Our turning shop checks small shafts by hand, and the queue at the measuring table holds up the lathes. We want a robot-loaded optical measuring station: a mobile bench with an optical shaft gauge and a six-axis arm that feeds it from a pallet.

1. Volume: 20 stations a year. This is a premium product; cost matters less than sound measurements and uptime.
2. Work: turned shafts 73 mm long, 15 mm across the collar, 10 mm across both ends, about 55 g. The whole length is measured without touching it, diameters to 0.01 mm.
3. A pallet holds at least 20 shafts. One person lifts it in and out.
4. Loading must succeed with a shaft up to 1 mm off its place.
5. The arm carries 3 kg, gripper included, at full stretch, because it will also do other work. We build it ourselves and service it joint by joint.
6. The arm must swap with those we own. Its foot takes four M6 screws and two 5 mm pins on a 110 mm circle; its tool face follows ISO 9409-1-50-4-M6.
7. On a stop or a power cut the arm holds its position and keeps its grip.
8. People work beside it without a fence. An emergency stop is within reach at the front.
9. A seated worker uses a monitor and keyboard on it. The desk is no higher than 800 mm and carries 500 N. Leaning on it must not spoil a measurement.
10. Floor space is 2.2 by 1.2 m with doors closed and the arm parked. Two people roll it; mass is at most 300 kg, and the wheels can be locked.
11. Supply is one 230 V socket, 350 W on average in use.
12. The air carries dust and coolant mist. The arm's joints meet IP54, and the controls stand in a closed cabinet.

# The design

**What the brief asks of the machine**

1. *Load cases.* A 55 g shaft loads nothing. The arm is sized by 3 kg at full stretch, taken at the finger tips. The hand reaches 82 + 186 = 268 mm, set 85 mm off the first wrist axis. From the shoulder axis that makes 244 + 213 + √(85² + 268²) = 738 mm, so the load alone gives 3 × 9.81 × 0.738 = 22 N m. The links add roughly as much, about 41 N m in all (an estimate). The desk takes 500 N.

**Seeing a whole shaft that has to stand on something**

2. *Optics.* A telecentric lens looks at the shaft against a green telecentric backlight, so size in the picture doesn't change with distance. The field is 65 × 55 mm. The shaft stands upright in a steel holder, with 62 mm in view and 11 mm hidden in the nest. A lens for all 73 mm would be larger and still not see inside the nest. Instead the arm turns the shaft over at a regrip stand, and a second view takes the hidden end.

3. *One bed for everything that measures.* Lens, holder and backlight sit on one 180 × 50 mm aluminium bed. Saddle dowels and holder pilot are reamed in one line. Separate mounts on the table would shift against each other whenever somebody leans on it. The bed stands on three feet. Two pass through the desk to their own steel bearer, whose top is 5 mm below the desk. The third is spigoted into the work plate.

**Getting an arm over the hoods and out to the pallet**

4. *Bridge, not pedestal.* Standing on the work plate, the arm would have its shoulder at 740 + 152 = 892 mm, below the 951 mm hood tops. A bridge of 40 × 40 slotted profile straddles the gauge and lifts the shoulder to about 1,190 mm.

5. *Base leaning 45°.* The pallet's far row lies 610 mm from the base. An upright arm's wrist centre reaches only √(542² + 112²) = 553 mm from the shoulder. Leaning the base 45° brings the shoulder 152 × sin 45° = 107 mm nearer. A slot in the tall struts sets the angle.

6. *Nests that forgive.* Pallet, holder and regrip nests are 10.2 mm wide with 1.5 mm of lead-in all round. The acetal pallet holds 5 × 5 shafts. A hole and a slot locate it on two pins, so it can grow with warmth.

**Six joints from three sizes**

7. *One construction.* Each joint has a frameless motor, a 100:1 strain wave gear with a crossed-roller output bearing, two 6802 bearings on the rotor, a brake, two encoders and a drive board. Six different joints would multiply spares; a single size would put heavy joints at the wrist.

| Joint | Motor × 100 × efficiency | Lasting | Needed |
|---|---|---|---|
| Base, shoulder | 0.8 × 100 × 0.7 = 56 N m | 40 | about 41 at the shoulder |
| Elbow | 0.4 × 100 × 0.7 = 28 N m | 24 | about 20 |
| Wrists | 0.16 × 100 × 0.75 = 12 N m | 7.8 | 3 × 9.81 × 0.281 = 8.3 at wrist 1, plus own weight |

8. *Brake on the fast side.* A sprung pin catches a six-spoked star on the rotor; power withdraws the pin. Behind the gear, 0.9 N m holds 90 N m at the shoulder, 0.45 holds 45 at the elbow and 0.33 holds 33 at a wrist. A disc spring clamps the star, so it slips under shock and spares the gear. It is fitted 0.15 mm short of flat, where its force hardly changes, and the shaft groove and spacer are held to ±0.03 mm.

9. *Wires through the middle.* Six loose cores run from board to board through a steel tube in each hollow joint: two for each 48 V pole and a bus pair. Outside hoses would snag on hoods and people. The last axis turns endlessly through a slip ring.

10. *Keeping mist out.* Each joint has a lip seal at its output, a foam gasket under its cap and a rubber band over each row of seam screws.

11. *Gripper.* Two parallelogram fingers with 90° prisms centre the shaft. A self-locking lead screw drives them: 200 N a side × 13 / 55 gives about 47 N, and the grip stays without power.

**A desk that may sag beside a gauge that may not**

12. *Frame.* Steel tube is welded up on four braked castors. The work plate's six screws pass through steel sleeves in the MDF desk into bosses in the bearers, so the board is not in the clamped joint. A desk bearer is weakest at its middle screw hole. With 500 N there it sees 500 × 350 × 490 / 840 = 102 N m over about 1,770 mm³, or 58 MPa. The front rail bears more: 500 N at its middle and half the station's weight spread along it make 500 × 1,680 / 4 + 1,180 × 1,680 / 8 = 458 N m over about 3,080 mm³, or 149 MPa. S235 yields at 235.

13. *Bracket.* Under 75 N m of tilting, the sole between the beams sees about 6 MPa, and 6061-T6 yields at about 240. Stiffness matters here, not strength.

14. *Cables and cabinet.* Control box, PC and supply unit hang under the work plate in a sheet cabinet with a filter fan and an outlet filter. Mains and desk cables run in a tray under the rear rail and enter, with those of arm and gauge, through one split grommet. The pendant, with the emergency stop, hangs at the front and lifts off with 3 m of lead. A second stop button is screwed to the desk's front rail.

**Making, at 20 a year**

- Joint housings (120 a year in three sizes) and elbow: milled from 6061 block. Casting patterns would serve few pieces, and the bores need machining anyway.
- Flanges, tubes and shafts: turned; rotor seats ground in one holding, so the bearings run true.
- Hoods, cabinet, panels, tray: DC01, mostly 1.5 mm, laser-cut, bent where needed and powder coated.
- Frame and bridge: sawn tube and profile.
- Caps, tube guides, finger tips: sintered PA12, without moulds.
- Bought: gears, motors, bearings, solenoids, encoders, slip ring, optics, camera, control box, pendant, PC, gripper actuator, castors.

**Assembly and service**

1. Weld and coat the frame; fit castors and desk.
2. Hang the finished cabinet; bolt down the work plate with its bridge.
3. Dowel and clamp the optics on the bed; set the bed on its feet; fit pallet and regrip stand.
4. Bolt the bracket to the bridge and the arm's foot to the bracket. Build each joint aside, then join them with radial screws, each seam clocked by a pin.
5. Seat the plugs from the open cap end, then close the caps.
6. Fit gripper, pendant and desk stop; wire; test earth and both stops; teach the nests; calibrate with a master.

For service, a cap comes off with three screws, and a joint comes out at its seams.

**Check against the brief**

1. 20 a year: met by the processes. Cost: not costed; building our own arm is the dear part. Uptime: not shown; the cycle has to be timed, and the life of gears, seals and loose cores worked out from it.
2. Whole length: two views cover it, but turning the shaft over at the stand is to be tested. 0.01 mm: to be tested. A pixel covers √(65 × 55 / 5,000,000) = 0.027 mm, so edges must be interpolated.
3. Pallet: met, 25 shafts and about 4 kg loaded. The far corner takes about 440 of the arm's 457 mm stretch (an estimate); the paths to corner nests are to be tested with the larger wrists.
4. Misplacement: the lead-ins catch a shaft up to 1.6 mm off to any side. Whether arm and grip yield enough for it to slide in is to be tested.
5. 3 kg at full stretch: missed for lasting holding. The shoulder passes its lasting torque by 2 to 3%, and wrist 1 by 6% even before its own weight, though both stay under their peak. About 2.5 kg is the lasting load there. With the hand held level to one side, wrist 2 needs 3 × 9.81 × 0.268 = 7.9 N m and passes its 7.8 too. Wrists 1 and 2 must take the elbow's size of joint, and the shoulder a stronger motor and gear, sized with the added weight of wrists and brakes. Whether the elbow's 24 N m still suffice under that weight is to be worked out. Service by joint: met.
6. Interfaces: met. The foot takes four M6 screws and two 5 mm pins on 110 mm; the tool face has four M6 threads and a 6 mm pin on 50 mm, round a 31.5 mm recess.
7. Grip: met, as the screw locks itself and, at a friction of 0.2, 2 × 47 × 0.2 = 19 N holds a shaft of 0.54 N. Position: missed, as it is held only after a small drop. The brakes have torque enough, but a joint can turn up to 60° / 100 = 0.6° before a spoke meets the pin. Shoulder, elbow and wrist 1 together can let the finger tips sink 0.0105 × (738 + 494 + 281) = 16 mm, and the leaning base can add 1 or 2 mm. That isn't holding: friction brakes that grip at any angle must replace pin and star, and their room and power are to be worked out.
8. Emergency stop: met. The pendant's stop serves someone standing at the arm. From the keyboard it hangs 1.4 m away, out of a seated worker's reach, and taking the pendant to the desk would leave the arm's side without a stop. So a second stop button sits at the desk's front, 0.32 m to the right of the keyboard's middle, wired to the control box's safety board. Work without a fence: to be tested. Contact is sensed only through motor current, and joint limits are in software. Both safety channels cap speed and force. Contact must be measured against ISO/TS 15066 to set these caps; that may slow loading.
9. Desk: met, 725 mm high of 800, 500 N at 149 MPa of 235. Leaning: to be tested with a master. The gauge's bearer is welded to the same rails as the desk's, so how far they tilt the bed has to be worked out. The third foot shares the work plate with the arm, so pictures are taken with the arm at rest.
10. Space: met, 1.95 × 1.08 m of 2.2 × 1.2 with castors turned outward. Mass: met at an estimated 240 kg of 300. Rolling: met for two on a smooth floor, at about 240 × 9.81 × 0.03 = 71 N; all four castors lock. Each castor bears 100 kg, but arm, gauge and cabinet stand toward the right, so the load on the right pair is to be weighed.
11. Power: about 250 W of the 350 allowed, from 120 for the PC, 25 for the monitor, 5 for the fan and an estimated 100 for the arm with its control box; to be measured. Short arm peaks go higher.
12. Cabinet: missed, as the door has no seal. Filtered air is blown in and leaves through a filter in the back, since open slots would let mist in whenever the fan stands still; but air also leaves past the door. Whether that keeps mist out is to be tested. At the hinge side and the sill nothing stands behind the door for a seal to press on. A frame round the opening, clear of the door's ribs and latch, has to be worked out, and the warmth inside be measured with filter and seal. IP54: to be tested.

The arm stands 104 mm ahead of the front posts to keep the gauge clear, so the beams give a little. Teaching the nests takes in the sag under the arm's own weight; what motion adds has to be worked out against the 0.6 mm that the lead-ins keep beyond the 1 mm asked.

**An arm that still sinks, and a door without a seal**

The model that follows has no friction brakes, stronger joints or door seal yet. These three, the contact measurement and the other tests and sums still open above hold up its release.

design.py (build123d, millimetres) builds the pieces and their assembly, and ends with product, the parts list, where each made piece names the folder of its shop programs. Part 1 of 5:

FILE: design.py
"""Robot-loaded optical shaft measuring station: a mobile bench with a telecentric gauge, a pallet and a six-axis arm on a profile bridge."""
from collections import defaultdict, namedtuple
from functools import cache
from math import acos, asin, atan2, cos, degrees, hypot, radians, sin, sqrt, tan
from types import SimpleNamespace

from build123d import *

# ---- Bench
BENCH_L, BENCH_D, CASTOR_H, LEFT_TOP, DESK_Z = 1800, 900, 120, 750, 725
TUBE_W, TUBE_H, TUBE_WALL, TUBE_R = 60, 40, 2, 4
RAIL_W, RAIL_H = 50, 25
SPAN = BENCH_L - 2 * TUBE_W
FRONT_RAIL_Y, REAR_RAIL_Y = 5, 870
BEARER_L = REAR_RAIL_Y - FRONT_RAIL_Y - RAIL_H
BEARER_XS, BEARER_HOLE_YS, CABINET_BOLT_YS = (100, 600, 1148, 1708), (130, 380, 590), (200, 650)  # two bear the desk, two the work plate and the cabinet
GAUGE_BEARER_H, FLOAT, ACCESS_D = 20, 2.5, 25  # holes in the welded frame let their screws float so far each way
DESK_T, DESK_BACK = 25, 860
BEARER_Z = DESK_Z - DESK_T - RAIL_H
PLUG_T = 10
SLEEVE_D, SLEEVE_BORE, BOSS_D = 10, 7, 18  # the work plate's screws clamp through sleeves, into bosses that are tapped after welding
RIB_LEGS, RIB_INSET, DOOR_RIB_XS = (20, 30), 5, (1190, 1680)
PANEL_Y, PANEL_T, PANEL_FLANGE, PANEL_SCREW_ZS = 650, 1.5, 34, (220, 420, 620)
PANEL_STUDS, POST_HOLE_Z = ((642, 217), (792, 217), (942, 217), (792, 165), (942, 165)), 265
STRIP_T, STRIP_TOP, STRIP_SCREW_XS = 1.5, 737, (200, 900, 1600)
TRAY_XS, TRAY_Y, TRAY_Z, TRAY_LIP, TRAY_SCREW_XS = (75, 1290), 780, 580, 40, (200, 700, 1200)
DESK_PORTS, PLATE_PORT, PORT_D = ((435, 815), (785, 825)), (1550, 818), 35
HOOK_AT, HOOK_W, SIDE_PORT, SIDE_PORT_D = (450, 600), 60, (770, 580), 25  # the pendant's spare lead hangs in the right end frame
INLET_Z, INLET_PITCH = 620, 70
WHEEL_D, CASTOR_TRAIL = 100, 30
CASTOR_YAWS = (170, 180, 178, 180)
MONITOR_AT, MONITOR_T, MONITOR_TILT = (-12, -49, 253), 40, 4
DESK_STOP, DESK_STOP_AT, DESK_STOP_PITCH, DESK_STOP_CLIP_YS = (68, 68, 50), (760, 691), 84, (120, 370, 620)  # the second stop button, on the front rail

# ---- Cabinet
CAB_X0, CAB_X1, CAB_Y0, CAB_Y1, CAB_Z0, CAB_T, CAB_FLANGE = 1125, 1732, 100, 685, 120, 1.5, 42
BEND_R, EDGE_BREAK = 2, 0.3  # the cut edges of sheet are brushed before it is bent and coated
DOOR_Y, DOOR_GAP, DOOR_OPEN = 84, 3, 90
HINGE_Z0, HINGE_L, HINGE_R, HINGE_KNUCKLES, HINGE_INSET = 140, 510, 3.5, 9, 6
LOCK_X, LOCK_Z, LOCK_D = 1208, 394, 22
LOCK_POST_W, LOCK_POST_Y, LOCK_POST_T, LOCK_POST_GAP = 48, 104, 3, 4
FAN_Y, FAN_Z, FAN_SIZE, FAN_CUT = 406, 431, 148, 124
OUTLET_AT, OUTLET_DEPTH = (1600, 560), 20
CAB_TOP, ROOF_LIP, ROOF_SCREW_XS, ROOF_RIB_Y = BEARER_Z - CAB_T, 24, (1220, 1430, 1640), 125
UNIT_RAIL_YS, UNIT_RAIL, UNIT_NUT_XS, EAR_T = (145, 275, 349, 620), (40, 16, 64), (1210, 1360, 1445, 1645), 2  # top, height and foot of the hat rails
CONTROL_BOX, PC_BOX, SUPPLY_BOX = (475, 268, 423), (280, 100, 300), (200, 110, 250)
CABLE_PORT, CABLE_PORT_D = (1400, 610), 70
ENTRIES = {"arm": (14, 14, 6), "pendant": (18, -6, 10), "mains": (-18, -8, 8), "monitor mains": (-18, 8, 6), "monitor signal": (-6, 20, 6), "camera": (-4, -20, 4), "backlight": (4, -20, 4),
           "part sensor": (2, 2, 5), "frame earth": (-8, -4, 3), "desk stop": (-28, 0, 5)}  # x, z and diameter of each cable in the port
EARTH_Z, SHELL_EARTH_Y, DOOR_EARTH_X, ROOF_EARTH_X, FRAME_EARTH_Y, PENDANT_LEAD_Z = 540, 200, 1640, 1260, 740, 478

# ---- Work plate, pallet, regrip stand
PLATE_X0, PLATE_X1, PLATE_Y0, PLATE_Y1, PLATE_T = 1020, 1830, -12, 850, 15
PLATE_Z, PLATE_EDGE = DESK_Z + PLATE_T, 0.5
GUARD_R, GUARD_FRONT, GUARD_SIDE = 16, 470, 135
PALLET_AT, PALLET_L, PALLET_W, PALLET_T, PALLET_BASE_T = (1200, 385), 360, 320, 16, 5
NEST_GRID, NEST_PITCH, NEST_DEPTH, NEST_LEAD = (5, 5), (55, 50), 12, 1.5
JOURNAL_D, COLLAR_D = 10, 15  # both ends of the shaft fit every nest
NEST_D = JOURNAL_D + 0.2
HANDLE_X, HANDLE_PITCH, HANDLE_H = 164, 132, 48
PALLET_PINS, PALLET_BASE_SCREWS = ((-27.5, -25), (-27.5, 140)), ((-90, -135), (90, -135), (-90, 135), (90, 135))
PALLET_PIN_HOLE, PALLET_SLOT, PALLET_LEAD = 6.05, (2, 9), 2.2  # a hole near the middle and a slot (travel, depth) locate the pallet and let it grow
STAND_AT, STAND_FOOT, STAND_POST_D, STAND_POST_H, STAND_TOP = (1505, 520), (110, 130, 8), 35, 66, (185, 50, 10)
STAND_FOOT_AT, STAND_TOP_AT, STAND_NEST_X, STAND_SENSOR_X, STAND_SENSOR_PITCH = (25, -35), -16, -90, 35, 50
STAND_SCREWS, POST_SCREW_XS = ((35, -45), (-35, -45)), (-10, 10)

# ---- Gauge
BED_X0, BED_X1, BED_W, BED_T, BED_Z = 752, 1828, 180, 50, 746
BED_TOP = BED_Z + BED_T
BEAM_Y, BEAM_Z = 692, 866
BED_FEET, BED_FOOT_D = ((855, 630), (855, 754), (1620, 720)), 25
FOOT_SPIGOT_D, FOOT_SPIGOT_L, HOOD_PLAY = 14, 5, 2  # the short foot dowels the bed to the work plate
HOOD_T, HOOD_Z0, HOOD_KNEE, HOOD_TOP, HOOD_TOP_W, HOOD_PORT_D = 1.5, 762, 890, 950, 150, 122
WHITE_X1, RED_X0, HOOD_SCREW_Z, HOOD_END_PITCH, HOOD_SCREW_XS = 1245, 1525, 775, 140, (812, 1215, 1555, 1720)
FACE_FOOT, FACE_SCREWS = (25, 150), ((15, -65), (15, 65))
OPTIC_D, LENS_X, LIGHT_X = 110, 1232, 1540
SADDLE_XS, SADDLE_T, SADDLE_W, SADDLE_FOOT, CLAMP_W, CLAMP_GAP = (1110, 1190, 1580, 1680), 20, 178, 12, 142, 1
SADDLE_BOLT, CLAMP_BOLT, STRAP_T, STRAP_LUG = 82, 64, 9, 38
HOLDER_BASE, HOLDER_D, HOLDER_H, HOLDER_BAR = (130, 90, 8), 64, 16, (36, 150, 8)
HOLDER_BASE_SCREWS, HOLDER_BOLT, HOLDER_BAR_Y = ((-52, -30), (52, 30)), 20, -45
HOLDER_SEAT = 30  # the shaft stands in the middle of the 65 mm field

# ---- Bridge, arm bracket, pendant
PROFILE, SLOT_MOUTH, SLOT_LIP, SLOT_W, SLOT_FLOOR, CORE_D = 40, 8, 4.5, 20, 7.75, 6.8
BRIDGE_XS, BRIDGE_Y0, BRIDGE_L, BRIDGE_TOP = (1620, 1780), -12, 895, 1012
POST_YS, TIE_YS, CROSS_Z = (460, 825), (50, 640), 935
POST_L = BRIDGE_TOP - PROFILE - PLATE_Z
ANGLE_LEG, ANGLE_W, ANGLE_T, ANGLE_BOLT = 40, 36, 6, 22
TIE_L = BRIDGE_XS[1] - BRIDGE_XS[0] - PROFILE
ARM_BASE, ARM_TILT = (1700, 356, 1084), 45
SOLE, SOLE_X0, SOLE_BOLT_Y = (215, 140, 12), 1600, 45
TABLE, PIVOT = (136, 140, 15), 60
STRUT_W, STRUT_T, SHORT_STRUT_L, TALL_STRUT_L, TALL_LEAN, STRUT_PITCH = 32, 12, 42, 150, 8, 18
STRUT_SLOT = 25  # sets the bracket's tilt
PENDANT_AT, PENDANT_T = (1697, -63, 858), 45
PENDANT_STUDS, STUD_NECK_D, STUD_HEAD_D, KEYHOLE_L = ((-70, 60), (70, 60)), 8, 14, 14  # the pendant lifts off its hanger
HANGER_T, HANGER_W, HANGER_DROP, HANGER_REACH, HANGER_BOLT_Y = 3, 200, 135, 45, 15

# ---- Arm
UPPER_ARM, FOREARM, SHOULDER_HEIGHT, FLANGE_REACH = 243.65, 213.25, 151.9, 81.9
POSE = (38, 146.7, 71.6, 96.6, 56.1, 14)
RATIO, BLEND, CAP_SLOPE, CAP_WALL, SEAM_GAP, ELBOW_FOLD = 100, 4, 12, 2, 0.5, 160
GASKET_T, GASKET_GAP, GASKET_W, CAP_SEAL_T = 2, 1.4, 3, 0.5  # the foam is squeezed by 30%
HUB_Z, GEAR_Z, WEB_Z, PILOT_D = 5, 6, 0.5, 18
SEAL_W, SEAL_SECTION, INNER_SEAL_W, LEAD_IN = 4, 4, 3, 0.4  # slim lip seals: 50 x 58 x 4, 60 x 68 x 4, 76 x 84 x 4 and 10 x 14 x 3
CLOCK_PIN_D, CLOCK_PIN_L, CLOCK_PIN_OUT, CLOCK_SLOT_W = 4, 8, 3.5, 4.05  # a pin clocks each seam and each output flange
BEARING_ID, BEARING_OD, BEARING_W, BEARING_LIP_D, WAVE_T = 15, 24, 5, 21, 0.5  # 6802-2RS
BEARING_SEAT_D = BEARING_OD + 0.03
SHAFT_END_D, SHAFT_D, SHAFT_BORE, WIRE_TUBE_D, WIRE_TUBE_WALL = 14, 17.5, 11, 10, 1
WIRE_TUBE_BORE = WIRE_TUBE_D - 2 * WIRE_TUBE_WALL
DISC_BORE, TRACK_R, MAGNET_BORE, MAGNET_T, COLLET_L, COLLET_GRIP = 13, 11, 9.6, 3, 2, 0.07  # the slit hubs of both encoder parts push on against a shoulder, and pull off for service
REAR_T, PILLAR_H, CAP_PILLAR_H, BOARD_T, BOARD_HOLE_D, WINDOW_W, BOARD_NOTCH = 7, 15, 10, 1.6, 10, 14, 8.5
STAR_D, STAR_ROOT_D, STAR_T, STAR_SPOKES, STAR_LIFT, DISC_LIFT = 28, 22, 1.5, 6, 1, 4.2
BRAKE_SPRING_RISE, BRAKE_BAND = 0.15, 0.03  # each disc spring is fitted so far short of flat, where its force hardly changes; the spacer and the circlip's groove keep it there, to this band
CIRCLIP_T, GROOVE_D, GROOVE_W = 1, 13.4, 1.1  # DIN 471 14
PILLAR_ANGLES, SOLENOID_ANGLE, SOLENOID_R, SOLENOID_SCREW_Y = (60, 180, 300), 120, 21, 8.5
FOOT_D, FOOT_RIM, FOOT_PCD, FOOT_LAND, FOOT_PORT_Z = 128, 8, 110, 10, 24
ELBOW_DROP, ELBOW_REACH = 42.9, 48
UPPER_TUBE_D, FOREARM_TUBE_D = 66, 54
SPIGOT_RELIEF = 0.3  # a tube bears on its shoulder
TOOL_D, TOOL_PCD, TOOL_RECESS_D, TOOL_SOCKET_Z = 63, 50, 31.5, -17  # ISO 9409-1-50-4-M6
TOOL_FLOOR, CONVERTER = 23, (25.4, 25.4, 10)


def joint_size(**sizes):
    """One size of joint. z runs from the output seam to the cap; the branch runs along x at z = height."""
    j = SimpleNamespace(**sizes)
    j.branch_d, j.chamber_d, j.neck_d = j.d - 2, j.d - 6, j.gear_d - 6
    j.rear_top = j.rear_z + REAR_T
    j.board_z = j.rear_top + PILLAR_H
    j.pillar_top = j.board_z + BOARD_T + CAP_PILLAR_H
    j.star_z = j.rear_top + STAR_LIFT
    j.clip_z = j.star_z + STAR_T + j.spring_t + BRAKE_SPRING_RISE
    j.disc_z, j.magnet_z = j.star_z + DISC_LIFT, j.board_z - MAGNET_T - 2.5
    j.seal_d, j.cam_z = j.neck_d + 2 * SEAL_SECTION, j.gear_top - 9
    j.seat_z = j.motor_z - BEARING_W
    j.stack = (j.motor_z + 3, j.rear_z - 5)
    j.window_x, j.window_z = j.stator_d / 2 + 3, (j.height - 7, j.height + j.socket_d / 2 - 3)
    return j


LARGE = joint_size(d=90, height=61.9, reach=58, rim=102.5, top=127, band=10.5, socket_d=80, socket_l=10, seam=(8, 4, 12, 5.3), gear_d=82, gear_top=36, gear_bolts=(8, 4, 30, 72),
                   hub_d=60, hub_bolts=(8, 4, 12, 42), motor_z=45, stator_d=64, rotor_d=39, rear_z=80, pillar_pcd=74, motor_ways=9, motor_inset=7.2, spring_t=0.5)
MEDIUM = joint_size(d=75, height=50, reach=48, rim=84.5, top=108, band=7.8, socket_d=65, socket_l=8, seam=(6, 3, 10, 4), gear_d=66, gear_top=31, gear_bolts=(8, 3, 25, 58),
                    hub_d=48, hub_bolts=(8, 3, 10, 34), motor_z=38, stator_d=52, rotor_d=31, rear_z=65, pillar_pcd=60, motor_ways=6, motor_inset=6.2, spring_t=0.4)
SMALL = joint_size(d=64, height=43, reach=42.35, rim=73.2, top=97, band=7.8, socket_d=54, socket_l=8, seam=(6, 3, 10, 4), gear_d=56, gear_top=28, gear_bolts=(6, 3, 25, 48),
                   hub_d=40, hub_bolts=(6, 3, 10, 28), motor_z=35, stator_d=42, rotor_d=25, rear_z=56, pillar_pcd=49, motor_ways=3, motor_inset=6.2, spring_t=0.35)
FOOT_H, TOOL_L = SHOULDER_HEIGHT - LARGE.height, FLANGE_REACH - SMALL.height
UPPER_TUBE_L, FOREARM_TUBE_L = UPPER_ARM - LARGE.reach - MEDIUM.reach, FOREARM - ELBOW_REACH - SMALL.reach

# ---- Gripper: z runs from the tool flange to the finger tips, the fingers open along x
ADAPTER_T, TONGUE, TONGUE_BOLT_X = 12, (24, 16, 12), 6
SHELL_W, SHELL_T, SHELL_END, SHELL_NOSE_R, SHELL_EDGE_R, SHELL_BOLTS = 62, 18, 110, 16, 5, ((21, 20), (21, 70))
INNER_PIVOT, OUTER_PIVOT, LINK_L, LINK_W, LINK_T, PIN_D = (13, 100), (25, 88), 55, 9, 5, 4
CARRIER_T, LINK_PLAY, FINGER_ANGLE, FINGER_RANGE, LEVER_LEVEL = 8, 0.3, 14, (1.5, 42), 22
LEVER_W, PIVOT_BUSH, KNUCKLE_BUSH, BUSH_PLAY, PIN_PRESS = 11, (4, 5.5, 4), (5, 6, 7), 0.03, 0.02  # bore, outside and length
TIP_DROP, TIP_OFFSET, TIP, TIP_V, TIP_LAND = 31, -3, (16, 14, 16), 4.5, 4
ACTUATOR, ACTUATOR_Z, LINK_ROOM_Z = (24, 24, 48), 31, 78
GRIP_BOARD, GRIP_BOARD_Z, GRIP_BOARD_LIFT, GRIP_LEAD_Z = (28, 23), 51.5, 4, 50.5  # the gripper's board stands on its actuator's side
GRIP_BOARD_SCREWS, GRIP_PLUGS = ((-1, -8.5), (-1, 8.5)), {"lead": (GRIP_LEAD_Z - GRIP_BOARD_Z, 0), "actuator": (-9, 0)}
SHELL_DOWEL = (27.5, 70)

# ---- Screws and holes
PITCH = {2.5: 0.45, 3: 0.5, 4: 0.7, 5: 0.8, 6: 1, 8: 1.25, 10: 1.5, 12: 1.5}
CLEAR = {2.5: 2.9, 3: 3.4, 4: 4.5, 5: 5.5, 6: 6.6, 8: 9}
THICK_WASHERS = {6: (17, 6.4, 3), 8: (21, 8.4, 4)}  # DIN 7349, over the holes that let a screw float
DOWEL_PRESS = 0.02  # a dowel's hole is reamed so much under its size
CAP_HEAD = {2.5: 4.5, 3: 5.5, 4: 7, 5: 8.5, 6: 10, 8: 13}
UP, DOWN, EAST, WEST, NORTH, SOUTH = (0, 0, 1), (0, 0, -1), (1, 0, 0), (-1, 0, 0), (0, 1, 0), (0, -1, 0)
BASE = (Align.CENTER, Align.CENTER, Align.MIN)
HANG = (Align.CENTER, Align.CENTER, Align.MAX)
Drilling = namedtuple("Drilling", "at along d depth through tap tap_depth sink ream")


def plain(at, along, d, depth, through=True, sink=0, ream=False):
    return Drilling(Vector(at), Vector(along), d, depth, through, 0, 0, sink, ream)


def sunk(at, along, m, depth, deeper=0.2):
    """Clearance hole for an ISO 10642 screw whose head lies `deeper` under the face."""
    return plain(at, along, CLEAR[m], depth, sink=2.24 * m + 2 * deeper)


def tapped(at, along, m, depth, through=False, pitch=None):
    pitch = pitch or PITCH[m]
    return Drilling(Vector(at), Vector(along), round(m - pitch + 0.001, 1), depth if through else depth + 2.5 * pitch, through, (m, pitch), depth, 0, False)


def drill(holes):
    """Cuts holes into the part being built; blind ones end in the drill's point."""
    cutters = []
    for h in holes:
        r, lead = h.d / 2, 0.5
        mouth = h.tap[0] / 2 if h.tap else r
        side = [(h.sink / 2, -lead), (h.sink / 2, 0), (mouth, h.sink / 2 - mouth)] if h.sink else [(mouth, -lead)]
        side += [(mouth, h.depth + lead)] if h.through else [(mouth, h.tap_depth), (r, h.tap_depth), (r, h.depth)] if h.tap else [(r, h.depth)]
        tip = h.depth + (lead if h.through else 0.3 * h.d)
        section = Face(Wire.make_polygon([(x, 0, z) for x, z in [(0, -lead), *side, (0, tip)]]))
        cutters.append(Plane(h.at, z_dir=h.along) * Solid.revolve(section, 360, Axis.Z))
    if cutters:
        add(cutters, mode=Mode.SUBTRACT)


def polar(r, angle, z=0):
    return Vector(r * cos(radians(angle)), r * sin(radians(angle)), z)


def pitch_circle(count, d, z=0):
    return [polar(d / 2, (k + 0.5) * 360 / count, z) for k in range(count)]


def half_section(points):
    """Sketch of a turned piece's half section from (radius, z) points."""
    with BuildSketch(Plane.XZ) as section:
        Polygon(*points, align=None)
    return section.sketch


def rounded_outline(points, plane=Plane.XY):
    """Sketch from (x, y) or (x, y, corner radius) points."""
    with BuildSketch(plane) as outline:
        Polygon(*[p[:2] for p in points], align=None)
        for p in points:
            if len(p) > 2 and p[2]:
                fillet(outline.vertices().sort_by_distance(p[:2])[0], p[2])
    return outline.sketch


def turned(points, holes=()):
    with BuildPart() as piece:
        revolve(half_section(points), Axis.Z)
        drill(holes)
    return piece.part


def ring(outer, inner, z0, z1):
    return turned([(inner / 2, z0), (outer / 2, z0), (outer / 2, z1), (inner / 2, z1)])


def flat_bar(size, holes=()):
    with BuildPart() as bar:
        Box(*size, align=BASE)
        drill(holes)
    return bar.part


def cut_plate(points, t, holes=(), edge=0):
    with BuildPart() as plate:
        extrude(rounded_outline(points), t, dir=UP)
        if edge:
            chamfer(plate.edges().filter_by(Plane.XY), edge)
        drill(holes)
    return plate.part


def box_tube(w, h, length, holes=(), mitres=(0, 0)):
    """Steel tube along z; a mitre turns about the tube's middle, across w."""
    with BuildPart() as tube:
        with BuildSketch(Plane.XY.offset(-w)):
            RectangleRounded(w, h, TUBE_R)
            RectangleRounded(w - 2 * TUBE_WALL, h - 2 * TUBE_WALL, TUBE_R - TUBE_WALL, mode=Mode.SUBTRACT)
        extrude(amount=length + 2 * w)
        for z, mitre, keep in ((0, mitres[0], Keep.TOP), (length, mitres[1], Keep.BOTTOM)):
            split(bisect_by=Plane((0, 0, z), z_dir=(-tan(radians(mitre)), 0, 1)), keep=keep)
        drill(holes)
    return tube.part


Fold = namedtuple("Fold", "line t r width")


def folded(fold, holes=(), windows=()):
    """Bent sheet with its cut edges broken: fold.line runs along the middle of its section, and it is fold.width long in z."""
    line = [Vector(p) for p in fold.line]
    ways = [(b - a).normalized() for a, b in zip(line, line[1:])]
    sides = {1: [], -1: []}
    for point, before, after in zip(line, ways[:1] + ways, ways + ways[-1:]):
        across = Vector(0, 0, 1).cross(before + after) / (1 + before.dot(after)) * fold.t / 2
        turn = before.cross(after).Z
        for side, corners in sides.items():
            corner = point + across * side
            corners.append((corner.X, corner.Y, 0 if abs(turn) < 1e-6 else fold.r + fold.t * (turn * side < 0)))
    with BuildPart() as sheet:
        extrude(rounded_outline(sides[1] + sides[-1][::-1]), fold.width, dir=UP)
        ends = [edge for edge in sheet.edges().filter_by(Plane.XY) if abs(edge.length - fold.t) > 1e-3]
        lips = [edge for tip in (line[0], line[-1]) for edge in sheet.edges().filter_by(Axis.Z).sort_by_distance(tip + (0, 0, fold.width / 2))[:2]]
        chamfer(ends + lips, EDGE_BREAK)
        drill(holes)
        for window in windows:
            extrude(window, 2 * fold.t, both=True, mode=Mode.SUBTRACT)
    return sheet.part


# ================================================================ Standard parts
def socket_screw(outline, key, top, deep):
    with BuildPart() as screw:
        revolve(half_section(outline), Axis.Z)
        with BuildSketch(Plane.XY.offset(top)):
            RegularPolygon(key / 2, 6, major_radius=False)
        extrude(amount=-deep, mode=Mode.SUBTRACT)
    return screw.part


def shank(m, length):
    return [(0, -length), (0.4 * m, -length), (m / 2, 0.1 * m - length)]


@cache
def make_cap_screw(m, length):  # ISO 4762
    r = CAP_HEAD[m] / 2
    return socket_screw([*shank(m, length), (m / 2, 0), (r, 0), (r, 0.9 * m), (0.9 * r, m), (0, m)], 0.8 * m, m, 0.5 * m)


@cache
def make_flat_screw(m, length):  # ISO 10642
    return socket_screw([*shank(m, length), (m / 2, -0.62 * m), (1.12 * m, 0), (0, 0)], 0.63 * m, 0, 0.4 * m)


@cache
def make_button_screw(m, length):  # ISO 7380
    r = {2.5: 2.35, 3: 2.85, 4: 3.8, 5: 4.75, 6: 5.25, 8: 7}[m]
    return socket_screw([*shank(m, length), (m / 2, 0), (r, 0), (r, 0.08 * m), (0.88 * r, 0.24 * m), (0.45 * r, 0.55 * m), (0, 0.55 * m)], 0.63 * m, 0.55 * m, 0.3 * m)


@cache
def make_tapping_screw(d, length):
    return socket_screw([(0, -length), (d / 2, 0.8 * d - length), (d / 2, 0), (0.95 * d, 0), (0.95 * d, 0.35 * d), (0.6 * d, 0.7 * d), (0, 0.7 * d)], 0.6 * d, 0.7 * d, 0.35 * d)


@cache
def make_dowel(d, length):  # ISO 2338
    return turned([(0, 0), (d / 2 - 0.3, 0), (d / 2, 0.6), (d / 2, length - 0.6), (d / 2 - 0.3, length), (0, length)])


@cache
def make_clinch_nut():  # M6
    return turned([(3, -0.9), (4.35, -0.9), (4.35, 0), (5.5, 0), (5.5, 4), (3, 4)])


@cache
def make_washer(outer, bore, t):
    return ring(outer, bore, 0, t)


@cache
def make_clinch_stud():  # M4; its head is drawn on the sheet, not sunk in it
    return turned([(0, -10), (2, -10), (2, 0), (2.95, 0), (2.95, 0.3), (0, 0.3)])


SLOT_NUT_THREAD = tapped((0, 0, 3), DOWN, 6, 7.5, True)


@cache
def make_slot_nut():  # slot 8, M6; z = 0 bears on the slot's lips
    with BuildPart() as nut:
        Box(14, 22, 4.5, align=HANG)
        Box(7.7, 22, 3, align=BASE)
        drill([SLOT_NUT_THREAD])
    return nut.part


@cache
def make_earth_nut():  # ISO 4032 M6
    with BuildPart() as nut:
        with BuildSketch():
            RegularPolygon(5, 6, major_radius=False)
            Circle(3, mode=Mode.SUBTRACT)
        extrude(amount=5.2)
    return nut.part


STUD_FLANGE, STUD_L, LUG_T, LUG_END = 0.8, 10, 0.8, (20, 0, 2.4)


@cache
def make_earth_stud():  # ISO 13918 M6
    return turned([(0, 0), (4, 0), (4, STUD_FLANGE), (3, STUD_FLANGE), (3, STUD_L), (0, STUD_L)])


@cache
def make_earth_lug():
    with BuildPart() as lug:
        with BuildSketch():
            Circle(5.5)
            Rectangle(12, 4, align=(Align.MIN, Align.CENTER))
            Circle(3.2, mode=Mode.SUBTRACT)
        extrude(amount=LUG_T)
        with BuildSketch(Plane(LUG_END, z_dir=WEST)):
            Circle(2.3)
        extrude(amount=10)
    return lug.part


CLIP_AXIS = 8


@cache
def make_cable_clip():
    with BuildPart() as clip:
        Box(20, 20, 2.5, align=BASE)
        with BuildSketch(Plane.XZ), Locations((0, CLIP_AXIS)):
            Circle(6.2)
            Circle(5, mode=Mode.SUBTRACT)
        extrude(amount=2.4, both=True)
    return clip.part


@cache
def make_gland():  # M12
    with BuildPart() as gland:
        revolve(half_section([(3.25, -8), (6, -8), (6, 5.5), (8.3, 5.5), (8.3, 17), (6, 22), (3.25, 22)]), Axis.Z)
        with BuildSketch():
            RegularPolygon(7.5, 6, major_radius=False)
            Circle(3.25, mode=Mode.SUBTRACT)
        extrude(amount=3.5)
    return gland.part


# ================================================================ Bench
VENT_D = 4
LEFT_LEG_L, RIGHT_LEG_L = (top - CASTOR_H - TUBE_H / 2 for top in (LEFT_TOP, DESK_Z))
LOW_RAIL_L, MID_POST_L = BENCH_D - 2 * TUBE_H, LEFT_TOP - CASTOR_H - 2 * TUBE_H
INLET_HOLES = [plain((-TUBE_H / 2, 0, INLET_Z - CASTOR_H + side * INLET_PITCH / 2), EAST, 3.3, TUBE_WALL) for side in (-1, 1)]
LOW_RAIL_HOLES = [plain((-TUBE_H / 2, 0, LOW_RAIL_L / 2), EAST, VENT_D, TUBE_WALL)]
MID_POST_HOLES = [plain((0, TUBE_W / 2, z - CASTOR_H - TUBE_H), SOUTH, 3.3, TUBE_WALL) for z in PANEL_SCREW_ZS]  # drilled after welding
MID_POST_VENT = [plain((0, -TUBE_W / 2, POST_HOLE_Z - CASTOR_H - TUBE_H), NORTH, 8, TUBE_WALL)]
FRONT_RAIL_HOLES = [plain((0, -RAIL_W / 2, SPAN / 2), NORTH, VENT_D, TUBE_WALL)] + [
    plain((-RAIL_H / 2, DESK_STOP_AT[1] - DESK_Z + RAIL_W / 2, DESK_STOP_AT[0] - TUBE_W + side * DESK_STOP_PITCH / 2), EAST, 3.3, TUBE_WALL) for side in (-1, 1)]
REAR_RAIL_HOLES = [plain((RAIL_H / 2, 0, x - TUBE_W), WEST, 3.3, TUBE_WALL) for x in STRIP_SCREW_XS] + [plain((0, -RAIL_W / 2, x - TUBE_W), NORTH, 3.3, TUBE_WALL) for x in TRAY_SCREW_XS]
PLATE_BOLTS, CABINET_BOLTS = ([(x, y) for x in BEARER_XS[2:] for y in ys] for ys in (BEARER_HOLE_YS, CABINET_BOLT_YS))


def bearer_holes(ys, top, bottom, h=RAIL_H, weld=0):
    """Holes in a bearer's upper and lower wall; weld: the chamfer that takes a boss's bead."""
    return [plain((side * h / 2, 0, y - FRONT_RAIL_Y - RAIL_H), (-side, 0, 0), d, TUBE_WALL, sink=weld and d + 2 * weld) for y in ys for side, d in ((1, top), (-1, bottom))]


BEARER_HOLES = bearer_holes(BEARER_HOLE_YS, 7, 12)
PLATE_BEARER_HOLES = bearer_holes(BEARER_HOLE_YS, BOSS_D + 0.2, BOSS_D + 0.2, weld=1.4) + bearer_holes(CABINET_BOLT_YS, ACCESS_D, 6 + 2 * FLOAT)
GAUGE_BEARER_HOLES = bearer_holes([y for _, y in BED_FEET[:2]], 7 + 2 * FLOAT, ACCESS_D, GAUGE_BEARER_H)
BOSS_HOLES = [tapped((0, 0, RAIL_H), DOWN, 6, RAIL_H, True)]
PLUG_HOLES = [tapped((0, 0, 0), UP, 10, PLUG_T, True)]
DESK_HOLES = [plain((x, y, 0), UP, 3.3, 18, through=False) for x in BEARER_XS[:2] for y in BEARER_HOLE_YS] + [
    plain((x, y, 0), UP, d, DESK_T) for spots, d in ((PLATE_BOLTS, SLEEVE_D + 2 * FLOAT), (CABINET_BOLTS, ACCESS_D), (BED_FEET, BED_FOOT_D + 2 * FLOAT), ((*DESK_PORTS, PLATE_PORT), PORT_D)) for x, y in spots]
DESK_OUTLINE = [(TUBE_W + 1, FRONT_RAIL_Y + RAIL_H + 0.5), (BENCH_L - TUBE_W - 1, FRONT_RAIL_Y + RAIL_H + 0.5), (BENCH_L - TUBE_W - 1, DESK_BACK), (TUBE_W + 1, DESK_BACK)]


@cache
def make_front_left_leg():
    return box_tube(TUBE_H, TUBE_W, LEFT_LEG_L, mitres=(0, 45))


@cache
def make_rear_left_leg():
    return box_tube(TUBE_H, TUBE_W, LEFT_LEG_L, INLET_HOLES, (0, 45))


@cache
def make_right_leg():
    return box_tube(TUBE_H, TUBE_W, RIGHT_LEG_L, mitres=(0, 45))


@cache
def make_top_rail():
    return box_tube(TUBE_H, TUBE_W, BENCH_D - TUBE_H, mitres=(-45, 45))


@cache
def make_low_rail():
    return box_tube(TUBE_H, TUBE_W, LOW_RAIL_L, LOW_RAIL_HOLES)


@cache
def make_mid_post():
    return box_tube(TUBE_H, TUBE_W, MID_POST_L, MID_POST_HOLES + MID_POST_VENT)


@cache
def make_front_rail():
    return box_tube(RAIL_H, RAIL_W, SPAN, FRONT_RAIL_HOLES)


@cache
def make_rear_rail():
    return box_tube(RAIL_H, RAIL_W, SPAN, REAR_RAIL_HOLES)


@cache
def make_bearer():
    return box_tube(RAIL_H, RAIL_W, BEARER_L, BEARER_HOLES)


@cache
def make_plate_bearer():
    return box_tube(RAIL_H, RAIL_W, BEARER_L, PLATE_BEARER_HOLES)


@cache
def make_gauge_bearer():  # lower than the others, so that the desk never bears on it
    return box_tube(GAUGE_BEARER_H, RAIL_W, BEARER_L, GAUGE_BEARER_HOLES)


@cache
def make_bearer_sleeve():
    return turned([(0, 0), (BOSS_D / 2, 0), (BOSS_D / 2, RAIL_H), (0, RAIL_H)], BOSS_HOLES)


@cache
def make_desk_sleeve():
    return ring(SLEEVE_D, SLEEVE_BORE, 0, DESK_T)


@cache
def make_castor_plug():
    x, y = TUBE_W / 2 - TUBE_WALL - 0.1, TUBE_H / 2 - TUBE_WALL - 0.1
    return cut_plate([(-x, -y, 3), (x, -y, 3), (x, y, 3), (-x, y, 3)], PLUG_T, PLUG_HOLES)


@cache
def make_castor_stem():
    return turned([(0, -42), (9, -42), (9, -36), (7, -36), (7, -3), (17, -3), (17, 0), (5, 0), (5, 15), (0, 15)])


@cache
def make_castor_body():
    axle = (CASTOR_TRAIL, 0, WHEEL_D / 2 - CASTOR_H)
    with BuildPart() as body:
        with Locations((0, 0, -3.1)):
            Cylinder(24, 16, align=HANG)
        with BuildSketch(Plane.XZ):
            with Locations((axle[0], axle[2])):
                Circle(WHEEL_D / 2 - 2)
            Polygon((-24, -60), (20, -60), (20, -18), (-24, -18), align=None)
            Polygon((70, -82), (96, -84), (98, -76), (74, -62), align=None)  # brake pedal
            Polygon((58, -40), (70, -46), (78, -34), (72, -30), align=None)  # release tab
        extrude(amount=14, both=True)
        revolve(half_section([(0, -42.1), (9.05, -42.1), (9.05, -35.9), (7.05, -35.9), (7.05, 0), (0, 0)]), Axis.Z, mode=Mode.SUBTRACT)
        with Locations(Pos(axle) * Rot(90, 0, 0)):
            Cylinder(5.05, 40, mode=Mode.SUBTRACT)
    return body.part


@cache
def make_castor_wheels():
    r = WHEEL_D / 2
    half = [(5, 14.3), (r - 3, 14.3), (r, 17), (r, 29), (r - 3, 32), (r - 7, 32), (r - 7, 31), (r - 9, 33), (16, 35), (14, 33.5), (0, 33.5)]
    return turned([(x, -z) for x, z in half[::-1]] + half)


@cache
def make_desk_top():
    return cut_plate(DESK_OUTLINE, DESK_T, DESK_HOLES)


PANEL_SCREW_Y = PANEL_Y + TUBE_H / 2
PANEL = Fold([(TUBE_W + PANEL_T / 2, PANEL_Y + PANEL_FLANGE), (TUBE_W + PANEL_T / 2, PANEL_Y), (CAB_X0 - PANEL_T / 2, PANEL_Y), (CAB_X0 - PANEL_T / 2, PANEL_Y + PANEL_FLANGE)], PANEL_T, BEND_R, BEARER_Z - 1 - CASTOR_H)
STRIP_BACK = REAR_RAIL_Y + RAIL_H + STRIP_T / 2
STRIP = Fold([(DESK_BACK - 5, DESK_Z + 0.5), (DESK_BACK - 5, STRIP_TOP), (STRIP_BACK, STRIP_TOP), (STRIP_BACK, DESK_Z - 38)], STRIP_T, BEND_R, SPAN - 8)
STRIP_X0 = TUBE_W + 4


@cache
def make_rear_panel():
    return folded(PANEL, [plain((x, PANEL_SCREW_Y, z - CASTOR_H), way, 5.5, PANEL_T) for x, way in ((TUBE_W, EAST), (CAB_X0, WEST)) for z in PANEL_SCREW_ZS] + [
        plain((x, PANEL_Y - PANEL_T / 2, z - CASTOR_H), NORTH, 4, PANEL_T) for x, z in PANEL_STUDS])


RIB_LINE = [(PANEL_T / 2, RIB_LEGS[0]), (PANEL_T / 2, 0), (RIB_LEGS[1], 0)]
PANEL_RIB, DOOR_RIB = (Fold(RIB_LINE, PANEL_T, BEND_R, length) for length in (CAB_X0 - TUBE_W - 2 * RIB_INSET, DOOR_RIB_XS[1] - DOOR_RIB_XS[0]))


@cache
def make_panel_rib():
    return folded(PANEL_RIB)


@cache
def make_door_rib():
    return folded(DOOR_RIB)


SIDE_PANEL_H = DESK_Z - CASTOR_H - 2 * TUBE_H
SIDE_PANEL_OUTLINE = [(0, 0), (LOW_RAIL_L, 0), (LOW_RAIL_L, SIDE_PANEL_H), (0, SIDE_PANEL_H)]


SIDE_PANEL_X = BENCH_L - TUBE_W + TUBE_R + 1
HOOK_X = SIDE_PANEL_X + 1.5 * PANEL_T
HOOK = Fold([(HOOK_X, HOOK_AT[1] + 40), (HOOK_X, HOOK_AT[1]), (HOOK_X + 42, HOOK_AT[1]), (HOOK_X + 42, HOOK_AT[1] + 25)], PANEL_T, BEND_R, HOOK_W)
TRAY_TOP, TRAY_BACK = BEARER_Z - PANEL_T / 2, REAR_RAIL_Y - 2
TRAY = Fold([(TRAY_Y, TRAY_Z + TRAY_LIP), (TRAY_Y, TRAY_Z), (TRAY_BACK, TRAY_Z), (TRAY_BACK, TRAY_TOP), (REAR_RAIL_Y + RAIL_H, TRAY_TOP)], PANEL_T, BEND_R, TRAY_XS[1] - TRAY_XS[0])


@cache
def make_side_panel():
    return cut_plate(SIDE_PANEL_OUTLINE, PANEL_T, [plain((SIDE_PORT[0] - TUBE_H, SIDE_PORT[1] - CASTOR_H - TUBE_H, 0), UP, SIDE_PORT_D, PANEL_T)])


@cache
def make_lead_hook():
    return folded(HOOK)


@cache
def make_cable_tray():
    return folded(TRAY, [plain((REAR_RAIL_Y + RAIL_H / 2, BEARER_Z, x - TRAY_XS[0]), SOUTH, 5.5, PANEL_T) for x in TRAY_SCREW_XS])


@cache
def make_port_liner():
    r = PORT_D / 2
    return turned([(r - 2, -14), (r - 0.5, -14), (r + 0.4, -12), (r + 0.4, 0), (r + 3, 0), (r + 2, 2), (r - 0.5, 2), (r - 2, 0)])


@cache
def make_duct_cover():
    return folded(STRIP, [plain((REAR_RAIL_Y + RAIL_H, DESK_Z - RAIL_W / 2, x - STRIP_X0), EAST, 5.5, STRIP_T) for x in STRIP_SCREW_XS])


@cache
def make_mains_inlet():
    with BuildPart() as inlet:
        Box(44, 48, 90, align=BASE)
        fillet(inlet.edges().filter_by(Axis.Z), 4)
        Box(30, INLET_PITCH + 14, 3, align=BASE)
        with Locations((-22, 0, 55)):
            Box(5, 22, 30)  # rocker
        drill([plain((0, side * INLET_PITCH / 2, 3), DOWN, 4.8, 3) for side in (-1, 1)])
    return inlet.part


# ================================================================ Cabinet
CAB_L, CAB_R, CAB_FLOOR, CAB_ROOF = CAB_X0 + CAB_T / 2, CAB_X1 - CAB_T / 2, CAB_Z0 + CAB_T / 2, CAB_TOP - CAB_T / 2
SHELL = Fold([(CAB_X0 + CAB_FLANGE, CAB_ROOF), (CAB_L, CAB_ROOF), (CAB_L, CAB_FLOOR), (CAB_X1 - BEND_R, CAB_FLOOR)], CAB_T, BEND_R, CAB_Y1 - CAB_Y0)
CAB_SIDE = Fold([(CAB_X1 - 22, CAB_FLOOR + CAB_T), (CAB_R, CAB_FLOOR + CAB_T), (CAB_R, CAB_ROOF), (CAB_X1 - CAB_FLANGE, CAB_ROOF)], CAB_T, BEND_R, SHELL.width)
DOOR_FACET = CAB_Y0 - 1 - DOOR_Y - CAB_T / 2
DOOR_CORNER = Vector(CAB_R, CAB_Y0 - 1)
HINGE_AT, DOOR_END = DOOR_CORNER + polar(HINGE_INSET, 225) + polar(CAB_T / 2, 135), DOOR_CORNER + polar(HINGE_INSET + HINGE_R + 0.5, 225)
DOOR = Fold([(CAB_L, CAB_Y0 - 1), (CAB_L + DOOR_FACET, DOOR_Y + CAB_T / 2), (CAB_R - DOOR_FACET, DOOR_Y + CAB_T / 2), (DOOR_END.X, DOOR_END.Y)], CAB_T, BEND_R, CAB_TOP - CAB_Z0 - 2 * DOOR_GAP)
LOCK_POST_X = CAB_X0 + CAB_T + LOCK_POST_T / 2
LOCK_POST = Fold([(LOCK_POST_X, LOCK_POST_Y + 25), (LOCK_POST_X, LOCK_POST_Y), (CAB_X0 + LOCK_POST_W, LOCK_POST_Y)], LOCK_POST_T, LOCK_POST_T, CAB_TOP - CAB_Z0 - 2 * LOCK_POST_GAP)
HINGE_WALL, HINGE_LEAF_T = CAB_X1 - CAB_T - HINGE_AT.X, 4
HINGE_SCREWS = [Vector(HINGE_WALL, 18, HINGE_L * (k + 0.5) / 4) for k in range(4)]
ROOF_BACK, ROOF_SCREW_Z = CAB_Y1 + 1.5 * CAB_T, BEARER_Z - 14
ROOF = Fold([(DOOR_Y, CAB_TOP + CAB_T / 2), (ROOF_BACK, CAB_TOP + CAB_T / 2), (ROOF_BACK, BEARER_Z - ROOF_LIP)], CAB_T, BEND_R, CAB_X1 - CAB_X0)
UNIT_RAIL_X0, UNIT_Z = CAB_X0 + 7, CAB_Z0 + CAB_T + UNIT_RAIL[1]
HAT_HALF = [(UNIT_RAIL[0] / 2, UNIT_RAIL[1] - CAB_T / 2), (UNIT_RAIL[0] / 2, CAB_T / 2), (UNIT_RAIL[2] / 2, CAB_T / 2)]
HAT = Fold([(-y, z) for y, z in HAT_HALF[::-1]] + HAT_HALF, CAB_T, BEND_R, CAB_X1 - 24 - UNIT_RAIL_X0)


def cabinet_place(size, xs, ys):
    """A unit's size, its middle, and the screws of its ears from there; with one row of screws it stands behind them."""
    middle = Vector(sum(xs) / 2, sum(ys) / 2 if len(ys) == 2 else ys[0] + size[1] / 2 + 12)
    return size, middle, [Vector(x, y) - middle for x in xs for y in ys]


CABINET_UNITS = {"Control box": cabinet_place(CONTROL_BOX, UNIT_NUT_XS[::3], UNIT_RAIL_YS[2:3]), "Measuring PC": cabinet_place(PC_BOX, UNIT_NUT_XS[2:], UNIT_RAIL_YS[:2]),
                 "Supply unit": cabinet_place(SUPPLY_BOX, UNIT_NUT_XS[:2], UNIT_RAIL_YS[:2])}


def nut_holes(x):
    return [plain((x, CAB_TOP, CAB_Y1 - y), SOUTH, 8.7, CAB_T) for y in CABINET_BOLT_YS]


@cache
def make_cabinet_roof():
    return folded(ROOF, [plain((y, BEARER_Z, x - CAB_X0), SOUTH, 9, CAB_T) for x, y in CABINET_BOLTS] + [plain((ROOF_BACK - CAB_T / 2, ROOF_SCREW_Z, x - CAB_X0), EAST, 5.5, CAB_T) for x in ROOF_SCREW_XS])


@cache
def make_unit_rail():
    return folded(HAT, [plain((0, UNIT_RAIL[1], x - UNIT_RAIL_X0), SOUTH, 8.7, CAB_T) for x in UNIT_NUT_XS])


@cache
def make_cabinet_side():
    return folded(CAB_SIDE, nut_holes(BEARER_XS[3]) + [plain((CAB_X1, HINGE_Z0 + p.Z, CAB_Y1 - HINGE_AT.Y - p.Y), WEST, 5, CAB_T) for p in HINGE_SCREWS])


@cache
def make_cabinet_shell():
    holes = nut_holes(BEARER_XS[2]) + [plain((CAB_X0, z, CAB_Y1 - PANEL_SCREW_Y), EAST, 3.3, CAB_T) for z in PANEL_SCREW_ZS]
    with BuildSketch(Plane((CAB_L, FAN_Z, CAB_Y1 - FAN_Y), x_dir=NORTH, z_dir=EAST)) as fan_cut_out:
        RectangleRounded(FAN_CUT, FAN_CUT, 2)
    return folded(SHELL, holes, [fan_cut_out.sketch])


@cache
def make_cabinet_back():
    r, top = BEND_R + CAB_T, CAB_TOP - BEND_R
    with BuildPart() as back:
        extrude(rounded_outline([(CAB_X0, CAB_Z0, r), (CAB_X1, CAB_Z0, r), (CAB_X1, top), (CAB_X0, top)]), CAB_T, dir=UP)
        with BuildSketch():
            with Locations(CABLE_PORT):
                Circle(CABLE_PORT_D / 2)
            with Locations(OUTLET_AT):
                RectangleRounded(FAN_CUT, FAN_CUT, 2)  # air outlet
        extrude(amount=CAB_T, mode=Mode.SUBTRACT)
        chamfer(back.edges().filter_by(Plane.XY), EDGE_BREAK)
        drill([plain((x, ROOF_SCREW_Z, 0), UP, 3.3, CAB_T) for x in ROOF_SCREW_XS])
    return back.part


def grommet(hole, sheet, lip, leads):
    """Split rubber plug that grips its cables; leads: x, y and diameter of each."""
    r = hole / 2
    return turned([(0, -lip), (r + 3, -lip), (r + 3, 0), (r, 0), (r, sheet), (r + 1.5, sheet), (r, sheet + 2), (0, sheet + 2)], [plain((x, y, -lip), UP, d, lip + sheet + 2) for x, y, d in leads])


@cache
def make_cable_grommet():
    return grommet(CABLE_PORT_D, CAB_T, 10, ENTRIES.values())


@cache
def make_side_grommet():
    return grommet(SIDE_PORT_D, PANEL_T, 4, [(0, 0, ENTRIES["pendant"][2])])


@cache
def make_lock_post():
    return folded(LOCK_POST)


@cache
def make_door():
    with BuildSketch(Plane((LOCK_X, DOOR_Y, LOCK_Z - CAB_Z0 - DOOR_GAP), x_dir=EAST, z_dir=SOUTH)) as lock_cut_out:
        Circle(LOCK_D / 2 + 0.2)
        Rectangle(LOCK_D - 1.7, LOCK_D - 1.7, mode=Mode.INTERSECT)
    return folded(DOOR, windows=[lock_cut_out.sketch])


def hinge_leaf(outline, first):
    """One leaf of the piano hinge; it has every second knuckle, from `first` on."""
    pitch = HINGE_L / HINGE_KNUCKLES
    with BuildPart() as leaf:
        with BuildSketch():
            add(outline)
            Circle(HINGE_R)
        extrude(amount=HINGE_L)
        with Locations(*[(0, 0, (k + 0.5) * pitch) for k in range(1 - first, HINGE_KNUCKLES, 2)]):
            Cylinder(HINGE_R + 0.3, pitch + 0.1, mode=Mode.SUBTRACT)
        Cylinder(1.5 + 0.04 * first, HINGE_L, align=BASE, mode=Mode.SUBTRACT if first else Mode.ADD)
        drill([] if first else [tapped(p, WEST, 4, HINGE_LEAF_T, True) for p in HINGE_SCREWS])
    return leaf.part


@cache
def make_hinge_pin_leaf():
    return hinge_leaf(rounded_outline([(HINGE_WALL - HINGE_LEAF_T, 0), (HINGE_WALL - 1, 0), (HINGE_WALL, 3), (HINGE_WALL, 28), (HINGE_WALL - HINGE_LEAF_T, 28)]), 0)


@cache
def make_hinge_door_leaf():
    return hinge_leaf(rounded_outline([(0, 0), (0, -CAB_T), (12.5, -CAB_T), (12.5, 0)], Plane.XY.rotated((0, 0, 225))), 1)


LOCK_REACH = LOCK_POST_Y + LOCK_POST_T / 2 - DOOR_Y


@cache
def make_lock_body():
    with BuildPart() as lock:
        revolve(half_section([(4.05, -18), (LOCK_D / 2, -18), (LOCK_D / 2, 0), (4.05, 0)]), Axis.Z)
        Box(LOCK_D - 2, LOCK_D - 2, 40, mode=Mode.INTERSECT)
        revolve(half_section([(4.05, 0), (20, 0), (19, 4), (16, 6), (4.05, 6)]), Axis.Z)
    return lock.part


@cache
def make_lock_nut():
    with BuildPart() as nut:
        with BuildSketch():
            RegularPolygon(13.5, 6, major_radius=False)
            Circle(LOCK_D / 2, mode=Mode.SUBTRACT)
        extrude(amount=5)
    return nut.part


@cache
def make_lock_knob():
    with BuildPart() as knob:
        revolve(half_section([(0, -LOCK_REACH), (7, -LOCK_REACH), (7, -18.1), (4, -18.1), (4, 6.1), (14, 6.1), (13, 12), (0, 12)]), Axis.Z)
        with BuildSketch(Plane.XY.offset(12)):
            SlotOverall(40, 9)
        extrude(amount=14)
        with Locations((0, 0, -LOCK_REACH)):
            Box(8, 8, 2.8, align=HANG)
        drill([tapped((0, 0, -LOCK_REACH - 2.8), UP, 4, 9)])
    return knob.part


@cache
def make_lock_cam():
    with BuildPart() as cam:
        with BuildSketch():
            with Locations((-19, 0)):
                SlotOverall(56, 18)
            Rectangle(8.1, 8.1, mode=Mode.SUBTRACT)
        extrude(amount=-3)
    return cam.part


@cache
def make_filter_fan():
    with BuildPart() as fan:
        Box(FAN_SIZE, FAN_SIZE, 12, align=BASE)
        fillet(fan.edges().filter_by(Axis.Z), 5)
        with BuildSketch(Plane.XY.offset(12)):
            with Locations((0, -10)), GridLocations(0, 12, 1, 10):
                Rectangle(FAN_SIZE - 24, 6)  # louvres
        extrude(amount=-8, mode=Mode.SUBTRACT)
        with Locations((0, FAN_SIZE / 2 - 14, 12)):
            Box(FAN_SIZE - 24, 16, 1, align=HANG, mode=Mode.SUBTRACT)  # top band
            Box(40, 10, 4)  # latch of the filter's lid
        with BuildSketch():
            RectangleRounded(FAN_CUT - 0.4, FAN_CUT - 0.4, 3)
        extrude(amount=-50)
        with Locations((0, 0, -50)):
            Cylinder(56, 40, align=BASE, mode=Mode.SUBTRACT)
            Cylinder(22, 40, align=BASE)
    return fan.part


@cache
def make_outlet_filter():  # its mat is drawn solid with the frame
    with BuildPart() as outlet:
        Box(FAN_SIZE, FAN_SIZE, 12, align=BASE)
        fillet(outlet.edges().filter_by(Axis.Z), 5)
        with BuildSketch(Plane.XY.offset(12)):
            with GridLocations(0, 12, 1, 10):
                Rectangle(FAN_SIZE - 24, 6)  # louvres
        extrude(amount=-8, mode=Mode.SUBTRACT)
        with BuildSketch():
            RectangleRounded(FAN_CUT - 0.4, FAN_CUT - 0.4, 3)
        extrude(amount=-OUTLET_DEPTH)
    return outlet.part


def cabinet_unit(size, _, screws):
    with BuildPart() as unit:
        Box(*size, align=BASE)
        fillet(unit.edges().filter_by(Axis.Z), 6)
        with BuildSketch(Plane.XZ.offset(size[1] / 2)):
            with Locations((0, size[2] - 60)), GridLocations(0, 12, 1, 5):
                Rectangle(size[0] / 2, 5)  # vents
        extrude(amount=-3, mode=Mode.SUBTRACT)
        with BuildSketch(), Locations(*[p * 0.95 for p in screws]):
            RectangleRounded(44, 32, 4)  # ears
        extrude(amount=EAR_T)
        drill([plain(p, UP, 8, EAR_T) for p in screws])
    return unit.part


@cache
def make_control_box():
    return cabinet_unit(*CABINET_UNITS["Control box"])

@cache
def make_measuring_pc():
    return cabinet_unit(*CABINET_UNITS["Measuring PC"])


@cache
def make_supply_unit():
    return cabinet_unit(*CABINET_UNITS["Supply unit"])


# ================================================================ Desk
def monitor_back(z):
    return MONITOR_AT[1] + MONITOR_T / cos(radians(MONITOR_TILT)) + (z - MONITOR_AT[2]) * tan(radians(MONITOR_TILT)), z


@cache
def make_monitor_stand():
    with BuildPart() as stand:
        with BuildSketch():
            RectangleRounded(300, 165, 14)
        extrude(amount=11)
        chamfer(stand.edges().group_by(Axis.Z)[-1], 3)
        extrude(rounded_outline([(-8, 11), (22, 11), (32, 290), monitor_back(290), monitor_back(180), (-8, 120)], Plane.YZ), 31, both=True)
    return stand.part


@cache
def make_monitor():
    with BuildPart() as monitor:
        with BuildSketch():
            RectangleRounded(545, 292, 5)
        extrude(amount=-18)
        with BuildSketch(Plane.XY.offset(-18)):
            RectangleRounded(440, 220, 30)
        extrude(amount=18 - MONITOR_T, taper=50)
        with Locations((0, 2, 0)):
            Box(516, 258, 3, align=HANG, mode=Mode.SUBTRACT)
        with Locations((180, -146, -6)), GridLocations(22, 0, 6, 1):
            Box(10, 4, 5)  # menu keys
    return monitor.part


@cache
def make_monitor_screen():
    return flat_bar((516, 258, 1))


@cache
def make_keyboard():
    slope, pitch = 4, 19.5
    keys = [(c, r, 1) for r in (1, 2, 3, 4) for c in range(15)] + [(c, 5.2, 1) for c in range(15) if c not in (1, 6)] + [(c, 0, 1) for c in (0, 1, 2, 11, 12, 13, 14)] + [(6.5, 0, 8)]
    keys += [(15.3 + c, r, 1) for c in range(3) for r in (0, 3, 4, 5.2)] + [(16.3, 1, 1)] + [(18.6 + c, r, 1) for c in range(4) for r in range(5)]
    with BuildPart() as keyboard:
        with BuildSketch():
            RectangleRounded(475, 148, 8)
        extrude(amount=30)
        deck = Plane.XY.offset(14).rotated((slope, 0, 0))
        split(bisect_by=deck, keep=Keep.BOTTOM)
        for width in (1, 8):
            with Locations(deck), Locations(*[((c - 10.8) * pitch, (r - 2.5) * pitch) for c, r, w in keys if w == width]):
                Box(width * pitch - 4, pitch - 4, 10)
    return keyboard.part


@cache
def make_mouse():
    with BuildPart() as mouse:
        for z, length, width, shift in ((0, 110, 60, 0), (9, 116, 66, 0), (22, 100, 58, -4), (32, 62, 38, -9), (36, 16, 10, -12)):
            with BuildSketch(Plane.XY.offset(z)), Locations((shift, 0)):
                Ellipse(length / 2, width / 2)
        loft()
        with Locations(Pos(24, 0, 22) * Rot(90, 0, 0)):
            Cylinder(11, 7)  # wheel
    return mouse.part


@cache
def make_desk_stop():
    with BuildPart() as box:
        Box(*DESK_STOP, align=BASE)
        fillet(box.edges().filter_by(Axis.Z), 6)
        Box(DESK_STOP_PITCH + 14, 24, 3, align=BASE)  # ears
        drill([plain((side * DESK_STOP_PITCH / 2, 0, 3), DOWN, 4.8, 3) for side in (-1, 1)])
    return box.part


# ================================================================ Gripper and arm frames
def mouth(j):
    """The seam at the end of a housing's branch, z pointing out of it."""
    return Pos(j.reach, 0, j.height) * Rot(0, 90, 0)


ARM = Pos(ARM_BASE) * Rot(0, -ARM_TILT, 0)
OUTPUT1 = ARM * Pos(0, 0, FOOT_H)
HOUSING1 = OUTPUT1 * Rot(0, 0, POSE[0])
OUTPUT2 = HOUSING1 * mouth(LARGE)
HOUSING2 = OUTPUT2 * Rot(0, 0, POSE[1])
HOUSING3 = HOUSING2 * Pos(UPPER_ARM, 0, LARGE.height - MEDIUM.height) * Rot(0, 0, 180)
OUTPUT3 = HOUSING3 * Rot(0, 0, POSE[2])
ELBOW_MOUTH = Pos(ELBOW_REACH, 0, -ELBOW_DROP) * Rot(0, 90, 0)
HOUSING4 = OUTPUT3 * Pos(FOREARM, 0, SMALL.height - ELBOW_DROP) * Rot(0, 180, 0)
OUTPUT4 = HOUSING4 * Rot(0, 0, POSE[3])
HOUSING5 = OUTPUT4 * mouth(SMALL).inverse()
OUTPUT5 = HOUSING5 * Rot(0, 0, POSE[4])
HOUSING6 = OUTPUT5 * mouth(SMALL).inverse()
OUTPUT6 = HOUSING6 * Rot(0, 0, POSE[5])
HAND = OUTPUT6 * Pos(0, 0, -TOOL_L) * Rot(180, 0, 0)
HOLDER_X = round(HAND.position.X)

# ================================================================ Work plate, pallet, regrip stand
PALLET_NESTS = [Vector((i - (NEST_GRID[0] - 1) / 2) * NEST_PITCH[0], (k - (NEST_GRID[1] - 1) / 2) * NEST_PITCH[1]) for i in range(NEST_GRID[0]) for k in range(NEST_GRID[1])]
HANDLE_BOLTS = [Vector(sx * HANDLE_X, sy * HANDLE_PITCH / 2) for sx in (-1, 1) for sy in (-1, 1)]
STAND_FOOT_XY = Vector(STAND_AT) + STAND_FOOT_AT
PLATE_OUTLINE = [(PLATE_X0, PLATE_Y0), (PLATE_X1, PLATE_Y0, 5), (PLATE_X1, PLATE_Y1, 5), (PLATE_X0, PLATE_Y1, 5)]
PLATE_HOLES = [sunk((x, y, PLATE_T), DOWN, 6, PLATE_T) for x, y in PLATE_BOLTS] + [sunk((x, y, 0), UP, 8, PLATE_T) for x in BRIDGE_XS for y in POST_YS] + [
    tapped(Vector(*PALLET_AT, PLATE_T) + p, DOWN, 5, PLATE_T, True) for p in PALLET_BASE_SCREWS] + [
    tapped(STAND_FOOT_XY + (*p, PLATE_T), DOWN, 6, PLATE_T, True) for p in STAND_SCREWS] + [
    plain((*BED_FEET[2], PLATE_T), DOWN, FOOT_SPIGOT_D, FOOT_SPIGOT_L + 1, through=False, sink=FOOT_SPIGOT_D + 1, ream=True), sunk((*BED_FEET[2], 0), UP, 8, PLATE_T)]
PALLET_BASE_HOLES = [sunk((*p, PALLET_BASE_T), DOWN, 5, PALLET_BASE_T) for p in PALLET_BASE_SCREWS] + [plain((*p, PALLET_BASE_T), DOWN, 6 - DOWEL_PRESS, PALLET_BASE_T, ream=True) for p in PALLET_PINS]
